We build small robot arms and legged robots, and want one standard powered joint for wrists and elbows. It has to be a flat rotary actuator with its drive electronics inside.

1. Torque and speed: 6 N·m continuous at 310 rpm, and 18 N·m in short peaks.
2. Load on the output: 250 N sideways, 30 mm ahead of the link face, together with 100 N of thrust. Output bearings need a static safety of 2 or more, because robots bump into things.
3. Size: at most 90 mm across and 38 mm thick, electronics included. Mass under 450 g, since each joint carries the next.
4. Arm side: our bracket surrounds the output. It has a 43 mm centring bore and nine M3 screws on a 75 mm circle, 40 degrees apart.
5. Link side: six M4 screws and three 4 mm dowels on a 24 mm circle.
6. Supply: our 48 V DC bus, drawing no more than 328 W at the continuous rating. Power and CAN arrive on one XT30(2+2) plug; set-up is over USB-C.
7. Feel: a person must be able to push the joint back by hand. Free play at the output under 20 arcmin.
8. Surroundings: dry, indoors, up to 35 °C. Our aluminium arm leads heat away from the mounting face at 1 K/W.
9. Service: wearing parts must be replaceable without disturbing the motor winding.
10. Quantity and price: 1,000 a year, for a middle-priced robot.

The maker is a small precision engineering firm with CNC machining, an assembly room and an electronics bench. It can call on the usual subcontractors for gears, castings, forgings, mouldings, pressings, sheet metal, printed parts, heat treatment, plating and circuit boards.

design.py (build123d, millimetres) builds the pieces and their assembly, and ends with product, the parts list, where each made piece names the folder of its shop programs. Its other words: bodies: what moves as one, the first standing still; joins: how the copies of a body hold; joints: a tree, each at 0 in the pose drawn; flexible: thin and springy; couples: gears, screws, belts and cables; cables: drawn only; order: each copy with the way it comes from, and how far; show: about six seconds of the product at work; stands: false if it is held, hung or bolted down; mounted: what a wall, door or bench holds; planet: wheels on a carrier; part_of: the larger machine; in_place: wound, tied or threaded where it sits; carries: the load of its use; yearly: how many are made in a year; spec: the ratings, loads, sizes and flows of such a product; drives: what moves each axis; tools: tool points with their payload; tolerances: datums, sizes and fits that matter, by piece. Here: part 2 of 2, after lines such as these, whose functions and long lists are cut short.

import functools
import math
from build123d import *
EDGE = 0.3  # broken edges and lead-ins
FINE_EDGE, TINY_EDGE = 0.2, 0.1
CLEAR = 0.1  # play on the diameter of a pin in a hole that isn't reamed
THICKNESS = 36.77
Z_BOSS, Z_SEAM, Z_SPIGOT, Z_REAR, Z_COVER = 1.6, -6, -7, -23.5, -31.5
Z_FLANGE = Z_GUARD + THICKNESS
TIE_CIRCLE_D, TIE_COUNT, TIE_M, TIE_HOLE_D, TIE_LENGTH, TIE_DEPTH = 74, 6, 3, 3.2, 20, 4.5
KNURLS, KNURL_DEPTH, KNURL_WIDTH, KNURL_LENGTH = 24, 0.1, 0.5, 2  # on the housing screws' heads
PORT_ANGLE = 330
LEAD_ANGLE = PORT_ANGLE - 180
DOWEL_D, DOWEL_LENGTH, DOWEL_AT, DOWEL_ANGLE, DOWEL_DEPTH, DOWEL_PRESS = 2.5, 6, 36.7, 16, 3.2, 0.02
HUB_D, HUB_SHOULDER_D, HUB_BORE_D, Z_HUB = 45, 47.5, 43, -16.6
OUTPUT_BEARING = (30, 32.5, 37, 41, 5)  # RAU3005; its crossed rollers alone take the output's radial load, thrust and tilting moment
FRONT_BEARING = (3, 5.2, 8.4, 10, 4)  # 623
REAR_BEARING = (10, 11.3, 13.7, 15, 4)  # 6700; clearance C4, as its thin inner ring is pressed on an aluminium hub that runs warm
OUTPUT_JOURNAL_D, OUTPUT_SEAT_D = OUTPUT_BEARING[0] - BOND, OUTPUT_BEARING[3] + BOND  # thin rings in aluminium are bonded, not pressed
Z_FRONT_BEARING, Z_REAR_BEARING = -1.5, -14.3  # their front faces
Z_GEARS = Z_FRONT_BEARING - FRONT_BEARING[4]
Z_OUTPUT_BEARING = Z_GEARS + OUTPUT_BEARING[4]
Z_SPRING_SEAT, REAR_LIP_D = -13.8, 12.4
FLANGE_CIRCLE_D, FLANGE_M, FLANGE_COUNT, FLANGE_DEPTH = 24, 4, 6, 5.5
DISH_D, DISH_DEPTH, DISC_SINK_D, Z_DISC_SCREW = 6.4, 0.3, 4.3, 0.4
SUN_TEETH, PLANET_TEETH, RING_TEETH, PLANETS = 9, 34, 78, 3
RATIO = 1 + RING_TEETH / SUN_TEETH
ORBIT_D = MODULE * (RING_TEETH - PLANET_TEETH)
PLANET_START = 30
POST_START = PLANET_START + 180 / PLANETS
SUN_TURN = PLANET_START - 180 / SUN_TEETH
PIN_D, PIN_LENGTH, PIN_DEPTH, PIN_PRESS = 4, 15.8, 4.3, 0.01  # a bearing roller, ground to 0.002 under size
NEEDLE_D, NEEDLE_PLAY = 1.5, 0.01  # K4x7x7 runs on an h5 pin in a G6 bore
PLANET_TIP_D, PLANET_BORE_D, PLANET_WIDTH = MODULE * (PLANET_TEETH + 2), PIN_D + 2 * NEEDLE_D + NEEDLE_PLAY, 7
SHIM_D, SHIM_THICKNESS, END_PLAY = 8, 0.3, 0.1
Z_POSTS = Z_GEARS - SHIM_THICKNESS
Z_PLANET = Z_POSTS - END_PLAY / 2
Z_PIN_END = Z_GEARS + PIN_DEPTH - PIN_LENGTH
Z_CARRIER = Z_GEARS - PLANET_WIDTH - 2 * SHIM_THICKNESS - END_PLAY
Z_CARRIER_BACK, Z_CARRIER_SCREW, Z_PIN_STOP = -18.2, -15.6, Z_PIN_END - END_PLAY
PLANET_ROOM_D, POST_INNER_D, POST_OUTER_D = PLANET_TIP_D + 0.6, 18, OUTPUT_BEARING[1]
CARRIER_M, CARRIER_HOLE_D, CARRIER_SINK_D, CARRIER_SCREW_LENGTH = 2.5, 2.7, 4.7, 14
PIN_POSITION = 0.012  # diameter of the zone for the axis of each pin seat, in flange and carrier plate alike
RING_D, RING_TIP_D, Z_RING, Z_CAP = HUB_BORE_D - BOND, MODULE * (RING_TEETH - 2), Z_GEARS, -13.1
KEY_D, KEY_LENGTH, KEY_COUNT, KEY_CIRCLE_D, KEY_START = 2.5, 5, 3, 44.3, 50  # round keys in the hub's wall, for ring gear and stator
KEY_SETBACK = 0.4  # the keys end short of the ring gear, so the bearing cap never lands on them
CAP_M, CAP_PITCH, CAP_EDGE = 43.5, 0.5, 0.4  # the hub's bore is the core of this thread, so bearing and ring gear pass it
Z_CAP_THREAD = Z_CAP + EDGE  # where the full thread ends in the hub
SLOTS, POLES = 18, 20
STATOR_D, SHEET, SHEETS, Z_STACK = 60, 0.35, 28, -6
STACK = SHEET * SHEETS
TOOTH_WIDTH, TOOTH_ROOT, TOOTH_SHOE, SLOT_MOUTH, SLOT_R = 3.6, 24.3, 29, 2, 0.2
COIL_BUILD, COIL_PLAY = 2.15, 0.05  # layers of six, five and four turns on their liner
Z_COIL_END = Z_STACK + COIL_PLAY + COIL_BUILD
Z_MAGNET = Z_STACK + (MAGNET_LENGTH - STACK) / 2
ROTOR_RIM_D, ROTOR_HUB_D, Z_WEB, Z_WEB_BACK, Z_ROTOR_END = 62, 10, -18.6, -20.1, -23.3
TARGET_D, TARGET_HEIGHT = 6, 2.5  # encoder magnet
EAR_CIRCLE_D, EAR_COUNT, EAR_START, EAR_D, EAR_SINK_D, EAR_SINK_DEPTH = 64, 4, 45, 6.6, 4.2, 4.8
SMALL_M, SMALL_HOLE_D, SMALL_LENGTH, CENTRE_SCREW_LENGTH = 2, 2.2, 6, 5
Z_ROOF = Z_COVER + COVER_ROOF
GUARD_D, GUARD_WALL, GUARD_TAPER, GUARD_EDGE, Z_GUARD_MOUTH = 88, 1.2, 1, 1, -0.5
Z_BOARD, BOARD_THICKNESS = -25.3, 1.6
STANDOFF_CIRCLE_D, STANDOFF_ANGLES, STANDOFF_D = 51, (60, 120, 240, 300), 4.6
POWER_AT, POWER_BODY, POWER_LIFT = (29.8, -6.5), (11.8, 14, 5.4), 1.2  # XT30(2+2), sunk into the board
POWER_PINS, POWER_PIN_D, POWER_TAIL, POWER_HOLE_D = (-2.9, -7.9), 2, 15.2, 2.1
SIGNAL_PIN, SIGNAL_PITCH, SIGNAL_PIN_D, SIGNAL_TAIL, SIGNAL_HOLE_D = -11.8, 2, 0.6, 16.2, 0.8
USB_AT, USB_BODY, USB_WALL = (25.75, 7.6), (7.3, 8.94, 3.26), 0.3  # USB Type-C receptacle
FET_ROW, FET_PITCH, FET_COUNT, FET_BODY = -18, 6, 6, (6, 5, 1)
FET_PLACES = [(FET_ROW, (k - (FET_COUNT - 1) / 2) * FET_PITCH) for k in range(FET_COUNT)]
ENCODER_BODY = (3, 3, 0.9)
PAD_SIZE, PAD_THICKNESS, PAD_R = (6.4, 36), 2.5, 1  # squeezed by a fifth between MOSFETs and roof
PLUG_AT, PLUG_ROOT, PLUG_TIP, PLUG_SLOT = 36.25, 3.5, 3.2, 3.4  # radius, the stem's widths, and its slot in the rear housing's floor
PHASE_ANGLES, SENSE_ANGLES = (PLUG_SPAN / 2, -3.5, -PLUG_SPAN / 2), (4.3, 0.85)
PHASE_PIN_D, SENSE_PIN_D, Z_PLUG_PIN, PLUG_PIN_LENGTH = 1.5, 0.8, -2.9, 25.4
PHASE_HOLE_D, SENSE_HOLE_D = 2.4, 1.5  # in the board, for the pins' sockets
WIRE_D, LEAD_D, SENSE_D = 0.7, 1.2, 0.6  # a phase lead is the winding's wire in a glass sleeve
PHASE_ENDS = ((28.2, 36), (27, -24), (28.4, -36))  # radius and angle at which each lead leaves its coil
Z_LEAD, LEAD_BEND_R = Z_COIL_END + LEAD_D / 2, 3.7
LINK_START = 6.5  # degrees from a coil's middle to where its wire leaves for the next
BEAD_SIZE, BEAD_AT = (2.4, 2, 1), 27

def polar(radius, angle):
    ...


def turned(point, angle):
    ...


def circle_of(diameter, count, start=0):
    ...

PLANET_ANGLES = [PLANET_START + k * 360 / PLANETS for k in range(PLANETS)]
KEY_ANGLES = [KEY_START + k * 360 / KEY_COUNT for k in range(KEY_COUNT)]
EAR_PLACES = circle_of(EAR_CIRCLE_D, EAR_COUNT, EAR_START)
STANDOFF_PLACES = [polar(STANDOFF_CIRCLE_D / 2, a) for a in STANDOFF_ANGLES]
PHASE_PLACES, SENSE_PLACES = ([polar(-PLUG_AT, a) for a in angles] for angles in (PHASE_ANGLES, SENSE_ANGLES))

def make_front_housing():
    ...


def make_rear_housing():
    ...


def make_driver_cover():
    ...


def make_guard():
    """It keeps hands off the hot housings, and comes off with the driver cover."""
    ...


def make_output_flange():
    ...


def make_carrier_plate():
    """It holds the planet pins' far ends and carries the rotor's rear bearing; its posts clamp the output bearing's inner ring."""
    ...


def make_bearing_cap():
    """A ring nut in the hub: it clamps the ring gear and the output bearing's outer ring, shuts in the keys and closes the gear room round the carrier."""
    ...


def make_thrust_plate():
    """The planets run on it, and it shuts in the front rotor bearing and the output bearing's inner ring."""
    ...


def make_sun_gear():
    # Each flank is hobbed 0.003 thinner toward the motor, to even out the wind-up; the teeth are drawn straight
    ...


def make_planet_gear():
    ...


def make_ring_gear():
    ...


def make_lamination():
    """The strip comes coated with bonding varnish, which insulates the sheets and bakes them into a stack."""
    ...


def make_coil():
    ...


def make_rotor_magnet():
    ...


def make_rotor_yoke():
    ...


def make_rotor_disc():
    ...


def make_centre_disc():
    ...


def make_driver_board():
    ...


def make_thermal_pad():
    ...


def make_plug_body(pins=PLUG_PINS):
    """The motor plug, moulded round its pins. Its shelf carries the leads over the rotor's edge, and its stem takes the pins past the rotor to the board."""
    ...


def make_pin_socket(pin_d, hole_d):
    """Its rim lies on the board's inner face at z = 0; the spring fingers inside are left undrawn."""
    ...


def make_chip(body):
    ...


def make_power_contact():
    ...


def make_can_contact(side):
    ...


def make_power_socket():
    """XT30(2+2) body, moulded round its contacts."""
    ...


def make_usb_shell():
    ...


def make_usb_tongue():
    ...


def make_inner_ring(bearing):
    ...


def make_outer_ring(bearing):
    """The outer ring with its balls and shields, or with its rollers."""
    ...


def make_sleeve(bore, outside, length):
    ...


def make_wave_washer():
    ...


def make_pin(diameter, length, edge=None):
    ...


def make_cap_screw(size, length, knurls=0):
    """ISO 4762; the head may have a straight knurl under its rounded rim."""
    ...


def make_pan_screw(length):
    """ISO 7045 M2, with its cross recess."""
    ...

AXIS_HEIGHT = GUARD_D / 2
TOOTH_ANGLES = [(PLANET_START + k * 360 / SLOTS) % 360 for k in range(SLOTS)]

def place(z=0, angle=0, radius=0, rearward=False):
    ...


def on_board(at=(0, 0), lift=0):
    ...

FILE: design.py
if __name__ == "__main__":
    lamination, coil, magnet, planet = make_lamination(), make_coil(), make_rotor_magnet(), make_planet_gear()
    planet_pin, key_pin = make_pin(PIN_D, PIN_LENGTH), make_pin(KEY_D, KEY_LENGTH)
    needles = make_sleeve(PIN_D + NEEDLE_PLAY, PLANET_BORE_D, PLANET_WIDTH)
    phase_pin, sense_pin = make_pin(PHASE_PIN_D, PLUG_PIN_LENGTH), make_pin(SENSE_PIN_D, PLUG_PIN_LENGTH)
    phase_socket, sense_socket = make_pin_socket(PHASE_PIN_D, PHASE_HOLE_D), make_pin_socket(SENSE_PIN_D, SENSE_HOLE_D)
    shim = make_sleeve(PIN_D + CLEAR, SHIM_D, SHIM_THICKNESS)
    tie_screw, carrier_screw = make_cap_screw(TIE_M, TIE_LENGTH, KNURLS), make_cap_screw(CARRIER_M, CARRIER_SCREW_LENGTH)
    small_screw, mosfet, power_contact = make_pan_screw(SMALL_LENGTH), make_chip(FET_BODY), make_power_contact()
    z_wave = (Z_REAR_BEARING + Z_SPRING_SEAT) / 2
    assembly = Compound(children=[
        place() * make_front_housing(),  # Front housing-1
        place() * make_rear_housing(),  # Rear housing-1
        place(0, PORT_ANGLE) * make_driver_cover(),  # Driver cover-1
        place(0, PORT_ANGLE) * make_guard(),  # Guard-1
        place() * make_output_flange(),  # Output flange-1
        place() * make_carrier_plate(),  # Carrier plate-1
        place(0, SUN_TURN) * make_sun_gear(),  # Sun gear-1
        *[place(Z_PLANET, a, ORBIT_D / 2) * planet for a in PLANET_ANGLES],  # Planet gear
        place(0, PLANET_START) * make_ring_gear(),  # Ring gear-1
        place() * make_bearing_cap(),  # Bearing cap-1
        *[place(Z_PIN_END, a, ORBIT_D / 2) * planet_pin for a in PLANET_ANGLES],  # Planet pin
        *[place(Z_PLANET, a, ORBIT_D / 2) * needles for a in PLANET_ANGLES],  # Needle bearing
        place(Z_POSTS) * make_thrust_plate(),  # Thrust plate-1
        *[place(Z_CARRIER + SHIM_THICKNESS, a, ORBIT_D / 2) * shim for a in PLANET_ANGLES],  # Thrust washer
        *[place(Z_CAP + KEY_SETBACK, a, KEY_CIRCLE_D / 2) * key_pin for a in KEY_ANGLES],  # Ring pin
        place(Z_GEARS) * make_inner_ring(OUTPUT_BEARING),  # Output bearing inner-1
        place(Z_GEARS) * make_outer_ring(OUTPUT_BEARING),  # Output bearing outer-1
        place(Z_GEARS) * make_inner_ring(FRONT_BEARING),  # Front bearing inner-1
        place(Z_GEARS) * make_outer_ring(FRONT_BEARING),  # Front bearing outer-1
        place(Z_REAR_BEARING, rearward=True) * make_inner_ring(REAR_BEARING),  # Rear bearing inner-1
        place(Z_REAR_BEARING, rearward=True) * make_outer_ring(REAR_BEARING),  # Rear bearing outer-1
        place(z_wave) * make_wave_washer(),  # Wave washer-1
        *[place(Z_STACK - (k + 1) * SHEET, PLANET_START) * lamination for k in range(SHEETS)],  # Stator lamination
        *[place(Z_STACK - STACK / 2, a) * coil for a in TOOTH_ANGLES],  # Stator coil
        place(Z_COIL_END, LEAD_ANGLE, BEAD_AT) * make_chip(BEAD_SIZE),  # Thermistor-1
        place(0, SUN_TURN) * make_rotor_disc(),  # Rotor disc-1
        place() * make_rotor_yoke(),  # Rotor yoke-1
        *[place(Z_MAGNET, k * 360 / POLES) * magnet for k in range(POLES)],  # Rotor magnet
        place(Z_ROTOR_END) * make_pin(TARGET_D, TARGET_HEIGHT, FINE_EDGE),  # Encoder magnet-1
        place() * make_centre_disc(),  # Centre disc-1
        place(Z_DISC_SCREW) * make_pan_screw(CENTRE_SCREW_LENGTH),  # Centre screw-1
        *[place(Z_CARRIER_SCREW, a + 180 / PLANETS, FLANGE_CIRCLE_D / 2, True) * carrier_screw for a in PLANET_ANGLES],  # Carrier screw
        place(Z_SPIGOT + DOWEL_DEPTH, DOWEL_ANGLE, DOWEL_AT, True) * make_pin(DOWEL_D, DOWEL_LENGTH),  # Housing dowel-1
        *[place(Z_REAR, k * 360 / TIE_COUNT, TIE_CIRCLE_D / 2, True) * tie_screw for k in range(TIE_COUNT)],  # Housing screw
        place(0, LEAD_ANGLE, PLUG_AT) * make_plug_body(),  # Plug body-1
        *[place(Z_PLUG_PIN, LEAD_ANGLE + a, PLUG_AT, True) * phase_pin for a in PHASE_ANGLES],  # Phase pin
        *[place(Z_PLUG_PIN, LEAD_ANGLE + a, PLUG_AT, True) * sense_pin for a in SENSE_ANGLES],  # Sensor pin
        on_board() * make_driver_board(),  # Driver board-1
        *[on_board(at) * phase_socket for at in PHASE_PLACES],  # Phase socket
        *[on_board(at) * sense_socket for at in SENSE_PLACES],  # Sensor socket
        *[on_board(at, BOARD_THICKNESS) * mosfet for at in FET_PLACES],  # MOSFET
        place(Z_BOARD, PORT_ANGLE) * make_chip(ENCODER_BODY),  # Encoder chip-1
        on_board(POWER_AT) * make_power_socket(),  # Power socket-1
        *[on_board((POWER_AT[0], v)) * power_contact for v in POWER_PINS],  # Power contact
        on_board((POWER_AT[0], SIGNAL_PIN)) * make_can_contact(1),  # CAN high contact-1
        on_board((POWER_AT[0], SIGNAL_PIN)) * make_can_contact(-1),  # CAN low contact-1
        on_board(USB_AT, BOARD_THICKNESS) * make_usb_shell(),  # USB socket-1
        on_board(USB_AT, BOARD_THICKNESS) * make_usb_tongue(),  # USB tongue-1
        *[on_board(at, BOARD_THICKNESS) * small_screw for at in STANDOFF_PLACES],  # Board screw
        on_board((FET_ROW, 0), Z_BOARD - Z_ROOF - PAD_THICKNESS) * make_thermal_pad(),  # Thermal pad-1
        *[on_board(at, Z_BOARD - Z_COVER - EAR_SINK_DEPTH) * small_screw for at in EAR_PLACES],  # Cover screw
    ])


def world(x, y, z):
    return [x, -z, AXIS_HEIGHT + y]


def way(x, y, z):
    return [x, -z, y]


def copies(name, count):
    return [f"{name}-{k}" for k in range(1, count + 1)]


def flat_point(point, heading):
    return ["frame", world(*turned(point, LEAD_ANGLE), Z_LEAD), way(*polar(1, LEAD_ANGLE + heading), 0)]


def phase_lead(radius, start, pin):
    """A lead that is laced along the coils' front ends and turns outward over the plug's shelf to the head of its pin."""
    side = math.copysign(1, pin - start)
    swing = math.degrees(math.asin(LEAD_BEND_R / (radius + LEAD_BEND_R)))
    turn = pin - side * swing
    centre, points = polar(radius + LEAD_BEND_R, turn), [flat_point(polar(radius, start), start + side * 90)]
    for share in (0, 1 / 3, 2 / 3, 1):
        angle = turn - side * share * (90 - swing)
        x, y = polar(LEAD_BEND_R, angle)
        points.append(flat_point((centre[0] - x, centre[1] - y), angle + side * 90))
    return points + [flat_point(polar(PLUG_AT - PHASE_PIN_D / 2, pin), pin)]


def sense_lead(side, pin):
    return [flat_point((BEAD_AT + BEAD_SIZE[0] / 2, side * BEAD_SIZE[1] / 4), 0), flat_point(polar(PLUG_AT - SENSE_PIN_D / 2, pin), pin)]


def link(radius, z, start, end):
    """Winding wire along an arc, from one coil to another."""
    steps = max(1, round(abs(end - start) / 20))
    angles = [start + (end - start) * k / steps for k in range(steps + 1)]
    return {"d": WIRE_D, "finish": "copper",
            "through": [["frame", world(*polar(radius, a), z), way(*polar(1, a + math.copysign(90, end - start)), 0)] for a in angles]}


FRONT, BACK = way(0, 0, 1), way(0, 0, -1)
TOOTH_STEP = 360 / SLOTS
LINK_OFFSET = 30  # how far ahead of the flange a link may carry the rated 250 N
Z_LINK = Z_COIL_END + WIRE_D / 2
CROSSED_ROLLERS = "crossed roller bearing RAU3005 30x41x5, C 1.89 kN, C0 2.14 kN"
POWER_SOCKET = "XT30(2+2) board socket, 60 V 15 A, 30 A peak, with two CAN pins"
USB_SOCKET = "USB Type-C receptacle, 16 pins, 5 V"
LAMINATIONS, COILS, MAGNETS = copies("Stator lamination", SHEETS), copies("Stator coil", SLOTS), copies("Rotor magnet", POLES)
CONTACTS = [*copies("Power contact", 2), "CAN high contact-1", "CAN low contact-1"]
PINS = [*copies("Phase pin", len(PHASE_ANGLES)), *copies("Sensor pin", len(SENSE_ANGLES))]
PIN_SOCKETS = [*copies("Phase socket", len(PHASE_ANGLES)), *copies("Sensor socket", len(SENSE_ANGLES))]
KEYS, PLANET_PINS, MIDDLE_COIL = copies("Ring pin", KEY_COUNT), copies("Planet pin", PLANETS), COILS[TOOTH_ANGLES.index(LEAD_ANGLE)]


def rings(name):
    return [f"{name} bearing inner-1", f"{name} bearing outer-1"]


def cap_thread(male, z_end):
    return [{"male": male, "d": CAP_M, "pitch": CAP_PITCH, "from": [0, 0, Z_HUB], "to": [0, 0, z_end]}]


def put(names, start=BACK, travel=30):
    return {"put": [names] if isinstance(names, str) else names, "from": start, "travel": travel}


def pin_seats(z_face, outside_d, z_outside, z_seat):
    """The planet pins' seats in one half of the carrier, placed as one pattern from its joint face and its turned outside."""
    seats = [[*centre, z_seat] for centre in circle_of(ORBIT_D, PLANETS, PLANET_START)]
    return {"general": "ISO 2768-mK",
            "datums": [[*polar(OUTPUT_JOURNAL_D / 2 - 2 * EDGE, POST_START), z_face], [outside_d / 2, 0, z_outside]],
            "features": [{"at": seat, "size": "H6", "position": PIN_POSITION, "ra": 0.8} for seat in seats]}


product = {
    "name": "Robot joint actuator, 88 mm, 9.67:1, with driver",
    "yearly": 1000,
    "pieces": {
        "Front housing": {"folder": "front_housing", "material": "aluminium 6061-T6", "finish": "black anodised", "threads": cap_thread(False, Z_CAP_THREAD)},
        "Rear housing": {"folder": "rear_housing", "material": "aluminium 6061-T6", "finish": "black anodised"},
        "Driver cover": {"folder": "driver_cover", "material": "aluminium 6061-T6", "finish": "black anodised"},
        "Guard": {"folder": "guard", "material": "PA6", "finish": "black plastic"},
        "Output flange": {"folder": "output_flange", "material": "aluminium 7075-T6", "finish": "black anodised"},
        "Carrier plate": {"folder": "carrier_plate", "material": "aluminium 7075-T6", "finish": "aluminium"},
        "Bearing cap": {"folder": "bearing_cap", "material": "aluminium 6061-T6", "finish": "aluminium", "threads": cap_thread(True, Z_CAP)},
        "Thrust plate": {"folder": "thrust_plate", "material": "spring steel", "finish": "steel"},
        "Sun gear": {"folder": "sun_gear", "material": "case-hardening steel 16MnCr5", "finish": "steel"},
        "Planet gear": {"folder": "planet_gear", "material": "case-hardening steel 16MnCr5", "finish": "steel"},
        # Cut from tube that is sold quenched and tempered to 30 HRC, so no quench moves its teeth; their flanks carry 340 MPa at 6 N m and 580 MPa at 18 N m
        "Ring gear": {"folder": "ring_gear", "material": "alloy steel 42CrMo4", "finish": "steel"},
        "Stator lamination": {"folder": "stator_lamination", "material": "electrical steel M270-35A", "finish": "steel"},
        "Rotor disc": {"folder": "rotor_disc", "material": "aluminium 7075-T6", "finish": "aluminium"},
        "Rotor yoke": {"folder": "rotor_yoke", "material": "structural steel S355", "finish": "zinc steel"},
        "Centre disc": {"folder": "centre_disc", "material": "stainless steel 303", "finish": "stainless steel"},
        "Plug body": {"folder": "plug_body", "material": "PBT-GF30 V0", "finish": "black plastic"},
        "Driver board": {"folder": "driver_board", "material": "FR4", "finish": "#14508c plastic"},
        "Thermal pad": {"folder": "thermal_pad", "material": "silicone", "finish": "#8fb4d0 plastic"},
        # Only wire and liner are bought; the maker winds each coil on its tooth
        "Stator coil": {"bought": "motor coil, 15 turns of enamelled copper wire 0.7 mm on an aramid liner, class H, 48 V", "material": "copper", "finish": "copper", "grams": 1.75},
        "Rotor magnet": {"bought": "NdFeB N42SH arc magnet R32 x R30.4 x 10, nickel plated", "material": "steel", "finish": "nickel", "grams": 0.95},
        "Encoder magnet": {"bought": "MAGNET 6x2.5"},  # magnetised across its diameter, which the standard name leaves out
        "Thermistor": {"bought": "NTC thermistor 10 k, B 3435", "finish": "black plastic", "grams": 0.05},
        "Phase pin": {"bought": "straight terminal pin 1.5 x 25.4, gold plated, 20 A, 35 A peak", "material": "brass", "finish": "gold", "grams": 0.38},
        "Sensor pin": {"bought": "straight terminal pin 0.8 x 25.4, gold plated, 3 A", "material": "brass", "finish": "gold", "grams": 0.11},
        "Phase socket": {"bought": "board socket with spring contact for a 1.5 pin, 20 A, 35 A peak", "material": "brass", "finish": "gold", "grams": 0.09},
        "Sensor socket": {"bought": "board socket with spring contact for a 0.8 pin, 3 A", "material": "brass", "finish": "gold", "grams": 0.04},
        "Output bearing inner": {"bought": CROSSED_ROLLERS, "material": "steel", "finish": "steel", "grams": 4.5},
        "Output bearing outer": {"bought": CROSSED_ROLLERS, "material": "steel", "finish": "steel", "grams": 16.5},
        "Front bearing inner": {"bought": "BEARING 623"},
        "Front bearing outer": {"bought": "BEARING 623"},
        "Rear bearing inner": {"bought": "ball bearing 6700-ZZ 10x15x4, clearance C4", "material": "steel", "finish": "steel", "grams": 0.7},
        "Rear bearing outer": {"bought": "ball bearing 6700-ZZ 10x15x4, clearance C4", "material": "steel", "finish": "steel", "grams": 1.2},
        "Needle bearing": {"bought": "needle roller bearing K4x7x7", "material": "steel", "finish": "steel", "grams": 0.5},
        "Thrust washer": {"bought": "hardened shim washer DIN 988 4x8x0.3", "material": "steel", "finish": "steel", "grams": 0.09},
        "Wave washer": {"bought": "wave spring washer 14.8 x 12.6 x 0.2, three waves", "material": "spring steel", "finish": "blackened steel", "grams": 0.08, "flexible": True},
        "Planet pin": {"bought": "hardened ground roller DIN 5402 4x15.8 G2", "material": "steel", "finish": "steel", "grams": 1.55},
        "Ring pin": {"bought": "ISO2338 2.5x5"},
        "Housing dowel": {"bought": "ISO2338 2.5x6"},
        "Housing screw": {"bought": "ISO4762 M3x20", "finish": "stainless steel"},
        "Carrier screw": {"bought": "ISO4762 M2.5x14", "finish": "blackened steel"},
        "Centre screw": {"bought": "ISO7045 M2x5", "finish": "nickel"},
        "Board screw": {"bought": "ISO7045 M2x6"},
        "Cover screw": {"bought": "ISO7045 M2x6", "finish": "blackened steel"},
        "MOSFET": {"bought": "MOSFET BSC040N10NS5, 100 V 100 A", "finish": "black plastic", "grams": 0.12},
        "Encoder chip": {"bought": "magnetic angle sensor MA600, 16 bit, 3.3 V", "finish": "black plastic", "grams": 0.03},
        "Power socket": {"bought": POWER_SOCKET, "material": "PA6", "finish": "black plastic", "grams": 0.6},
        "Power contact": {"bought": POWER_SOCKET, "material": "brass", "finish": "gold", "grams": 0.4},
        "CAN high contact": {"bought": POWER_SOCKET, "material": "brass", "finish": "gold", "grams": 0.04},
        "CAN low contact": {"bought": POWER_SOCKET, "material": "brass", "finish": "gold", "grams": 0.04},
        # The shell's four legs stand in plated slots of the board, and the tongue carries the contacts; both are left undrawn
        "USB socket": {"bought": USB_SOCKET, "material": "stainless steel", "finish": "stainless steel", "grams": 0.5},
        "USB tongue": {"bought": USB_SOCKET, "material": "PA6", "finish": "black plastic", "grams": 0.15},
    },
    "bodies": {
        "frame": ["Front housing-1"],
        "output": ["Output flange-1", "Carrier plate-1", "Output bearing inner-1", "Front bearing outer-1", "Rear bearing outer-1", "Wave washer-1",
                   *PLANET_PINS, "Thrust plate-1", *copies("Thrust washer", PLANETS), *copies("Carrier screw", PLANETS)],
        "rotor": ["Rotor disc-1", "Rotor yoke-1", "Sun gear-1", "Encoder magnet-1", "Centre disc-1", "Centre screw-1", "Front bearing inner-1",
                  "Rear bearing inner-1", *MAGNETS],
        **{f"planet {k}": [f"Planet gear-{k}", f"Needle bearing-{k}"] for k in range(1, PLANETS + 1)},
    },
    "joins": [
        ["Output bearing outer-1", "Front housing-1", "glue"], ["Output bearing inner-1", "Output flange-1", "glue"],
        ["Front bearing outer-1", "Output flange-1", "press"], ["Rear bearing inner-1", "Rotor disc-1", "press"],
        ["Housing dowel-1", "Front housing-1", "press"],
        # The keys take the ring gear's 16 N m, 250 N each; the compound only takes up its play, and the bearing cap holds it against the output bearing.
        *[[piece, "Front housing-1", "glue"] for piece in ("Ring gear-1", *KEYS)],
        *[[pin, piece, "press"] for pin in PLANET_PINS for piece in ("Output flange-1", "Carrier plate-1")],
        *[[sheet, "Front housing-1", "glue"] for sheet in LAMINATIONS],
        *[[a, b, "glue"] for a, b in zip(LAMINATIONS, LAMINATIONS[1:])],
        # Varnish holds each coil on the whole stack, not on one sheet
        *[[coil, LAMINATIONS[0], "glue"] for coil in COILS],
        ["Thermistor-1", MIDDLE_COIL, "glue"], ["Plug body-1", MIDDLE_COIL, "glue"],
        *[["Plug body-1", pin, "overmould"] for pin in PINS],
        ["Rotor disc-1", "Rotor yoke-1", "press"],  # pressed wet with retaining compound, so bonded as well
        ["Sun gear-1", "Rotor disc-1", "glue"], ["Encoder magnet-1", "Rotor disc-1", "glue"],
        *[[magnet, "Rotor yoke-1", "glue"] for magnet in MAGNETS],
        *[[part, "Driver board-1", "solder"] for part in (*copies("MOSFET", FET_COUNT), "Encoder chip-1", "USB socket-1", "USB tongue-1", *CONTACTS, *PIN_SOCKETS)],
        ["Thermal pad-1", "Driver cover-1", "glue"],  # it clings by its own tack
        ["Guard-1", "Driver cover-1", "glue"],
    ],
    "joints": [
        {"name": "output", "type": "hinge", "on": "frame", "moves": "output", "at": world(0, 0, (Z_OUTPUT_BEARING + Z_GEARS) / 2), "axis": FRONT},
        {"name": "rotor", "type": "hinge", "on": "output", "moves": "rotor", "at": world(0, 0, Z_REAR_BEARING - REAR_BEARING[4] / 2), "axis": FRONT},
        *[{"name": f"planet {k}", "type": "hinge", "on": "output", "moves": f"planet {k}",
           "at": world(*polar(ORBIT_D / 2, a), Z_PLANET - PLANET_WIDTH / 2), "axis": FRONT} for k, a in enumerate(PLANET_ANGLES, 1)],
    ],
    "couples": [
        # Both of the rotor's bearings sit in the carrier, so it turns once less against that than the 9.67 times against the housing.
        {"follows": "rotor", "drive": "output", "ratio": RATIO - 1, "between": ["Sun gear-1", "Planet gear-1"], "planet": True},
        *[{"follows": f"planet {k}", "drive": "output", "ratio": -RING_TEETH / PLANET_TEETH, "between": [f"Planet gear-{k}", "Ring gear-1"], "planet": True}
          for k in range(1, PLANETS + 1)],
    ],
    # 90 turns a phase give 104 rpm/V and, less the losses in iron and gears, 0.06 N m/A: 6 N m at 310 rpm take 10 A and 32 V, 18 N m take 30 A, and 400 rpm unloaded take 37 V.
    # The rated point loses about 45 W, and lasts on a link that leads them off at 1.5 K/W or better; in free air the joint holds about 4 N m. The guard may cost some of both.
    # The driver turns the current down as the winding's thermistor passes 110 C, and off at 125 C.
    "drives": [{"joint": "output", "by": ["Stator coil-1", "Rotor magnet-1"], "rated": 6, "peak": 18, "speed": 310 * 6, "brake": False}],
    "tools": [{"on": "Output flange-1", "at": world(0, 0, Z_FLANGE), "payload_kg": 25}],  # the rated 250 N across the flange
    # Supply: 24 to 48 V, 12 A, from the robot's bus through the XT30(2+2) socket.
    # The robot fuses it at 15 A, precharges it through a resistor, takes back the braking energy, and cuts it by its contactor for an emergency stop.
    # All parts on that rail bear 100 V. Two 5 kW suppressors hold it under 93 V if it is plugged in live, and above 54 V the driver stops braking and coasts.
    # Rails on the board: 12 V, 1 A from the 100 V converter, for the gate driver and for 5 V, 0.6 A from a second converter; 3.3 V, 0.3 A from the linear regulator.
    # Motor: three half bridges, 33 A peak, reach the star winding through three sockets, the motor plug's 1.5 mm pins and the winding's sleeved ends.
    # Thermistor: two leads to the plug's 0.8 mm pins, and through their sockets to a divider and a filter capacitor at the controller's analogue input.
    # Encoder: on the board, 3.3 V and SPI. CAN comes through the power socket, set-up through USB-C, whose data lines pass a TVS array. There is no brake.
    "cables": [
        *[{"d": LEAD_D, "finish": "black rubber", "through": phase_lead(*end, pin)} for end, pin in zip(PHASE_ENDS, PHASE_ANGLES)],
        *[{"d": SENSE_D, "finish": "white rubber", "through": sense_lead(side, pin)} for side, pin in zip((1, -1), SENSE_ANGLES)],
        # Three neighbouring coils, the middle one wound the other way, make a group; two opposite groups make a phase; the phases meet in a star.
        *[link(TOOTH_SHOE - 1, Z_STACK - STACK - COIL_BUILD / 2, middle + side * LINK_START, middle + side * (TOOTH_STEP - LINK_START))
          for middle in range(LEAD_ANGLE, LEAD_ANGLE + 360, 60) for side in (-1, 1)],
        *[link(radius, Z_LINK, LEAD_ANGLE + start * TOOTH_STEP, LEAD_ANGLE + end * TOOTH_STEP)
          for radius, start, end in ((24.9, 1, 10), (25.7, -4, -11), (26.5, 4, 11), (27.3, 5, 8), (28.1, 8, 13))],
    ],
    # Every screw goes in with medium thread locker. The gears are greased as they go in.
    "order": [
        {"group": "plug", "steps": [{"put": PINS}, put("Plug body-1")]},
        {"group": "stator", "steps": [
            {"put": [LAMINATIONS[0]]},
            *[put(sheet, travel=5) for sheet in LAMINATIONS[1:]],
            *[{"put": [coil], "in_place": "wound"} for coil in COILS],
            put("Thermistor-1", FRONT, 5),
            put("@plug", way(*polar(1, LEAD_ANGLE), 0), 10),  # the five leads are soldered to its pins, laced and varnished with the winding
        ]},
        {"group": "flange", "steps": [{"put": ["Output flange-1"]}, put(rings("Front")), put(PLANET_PINS), put(rings("Output"))]},
        # A comb spaces the magnets, north and south in turn; the rotor is then balanced.
        {"group": "rotor", "steps": [
            {"put": ["Rotor disc-1"]}, put("Rotor yoke-1", FRONT), put(MAGNETS, FRONT), put(rings("Rear"), FRONT), put("Sun gear-1", FRONT), put("Encoder magnet-1"),
        ]},
        {"group": "driver", "steps": [
            {"put": ["Driver board-1"]}, put("Encoder chip-1", FRONT, 5), *[put(socket, FRONT, 5) for socket in PIN_SOCKETS], put(copies("MOSFET", FET_COUNT), travel=5),
            put(["USB socket-1", "USB tongue-1"], travel=5), put(["Power socket-1", *CONTACTS], travel=10),
        ]},
        {"group": "cover", "steps": [{"put": ["Driver cover-1"]}, put("Thermal pad-1", FRONT, 10), put("Guard-1", travel=40)]},
        {"put": ["Front housing-1"]},
        put("Housing dowel-1"),
        put(KEYS),
        put("@stator"),
        # All that follows comes out again with the stator in place, so bearings and gears can be renewed.
        put("@flange"),  # its head passes through the boss, and the bearing stops on the shoulder behind that
        put("Thrust plate-1"),
        put("Ring gear-1"),  # slides in cold, along its keys
        put(copies("Needle bearing", PLANETS)),
        put(copies("Planet gear", PLANETS)),
        put(copies("Thrust washer", PLANETS)),
        put("Bearing cap-1"),  # with thread locker, tightened to 8 N m by a pin spanner before the compound sets
        put("Carrier plate-1"),
        put(copies("Carrier screw", PLANETS)),  # the flange's journal is cut 0.01 shorter than its lot of bearings is wide, so they nip the inner ring
        put("Wave washer-1"),  # lies in its upturned seat
        # A 3 mm mandrel in the sun's thread runs in the front bearing before the magnets pull, and a collet holds the rotor's rear hub.
        # The rotor is fed in between them and turned until the sun meshes; they come off when both of its bearings are home.
        put("@rotor"),
        put("Centre disc-1", FRONT, 10),
        put("Centre screw-1", FRONT, 10),
        put("Rear housing-1"),  # led by the plug's stem, then by dowel and spigot
        put(copies("Housing screw", TIE_COUNT)),
        put("@driver", travel=15),  # its sockets slide onto the motor plug's pins
        put(copies("Board screw", len(STANDOFF_ANGLES)), travel=15),  # then the encoder is calibrated
        put("@cover"),  # its guard slides over the housings
        put(copies("Cover screw", EAR_COUNT), travel=15),
    ],
    "show": [
        {"move": {"output": 90}, "seconds": 1.2},
        {"move": {"output": -90}, "seconds": 1.6},
        {"move": {"output": 360}, "seconds": 2.2},
        {"move": {"output": 0}, "seconds": 1.5},
    ],
    # Each planet pin is pressed into both halves of the carrier, so their seats must line up.
    "tolerances": {"Output flange": pin_seats(Z_GEARS, OUTPUT_JOURNAL_D, (Z_OUTPUT_BEARING + Z_GEARS) / 2, Z_GEARS + PIN_DEPTH / 2),
                   "Carrier plate": pin_seats(Z_POSTS, POST_OUTER_D, (Z_CARRIER + Z_CARRIER_BACK) / 2, (Z_CARRIER + Z_PIN_STOP) / 2)},
    "carries": [{"on": ["Output flange-1"], "newtons": 250}],
    "stands": False,
    "mounted": ["Front housing-1"],
    "part_of": "robot arm",
    "spec": {
        "size": [GUARD_D, THICKNESS, None], "grams": 422, "volts": 48, "watts": 328,
        "mates": [["Front housing-1", "PCD 75"], ["Output flange-1", "PCD 24"]],
        "loads": [{"on": "Output flange-1", "newtons": 250, "way": [0, 0, -1], "at": world(0, 0, Z_FLANGE + LINK_OFFSET)},
                  {"on": "Output flange-1", "newtons": 100, "way": BACK, "at": world(0, 0, Z_FLANGE)},
                  {"joint": "output", "newton_metres": 18}],
    },
}
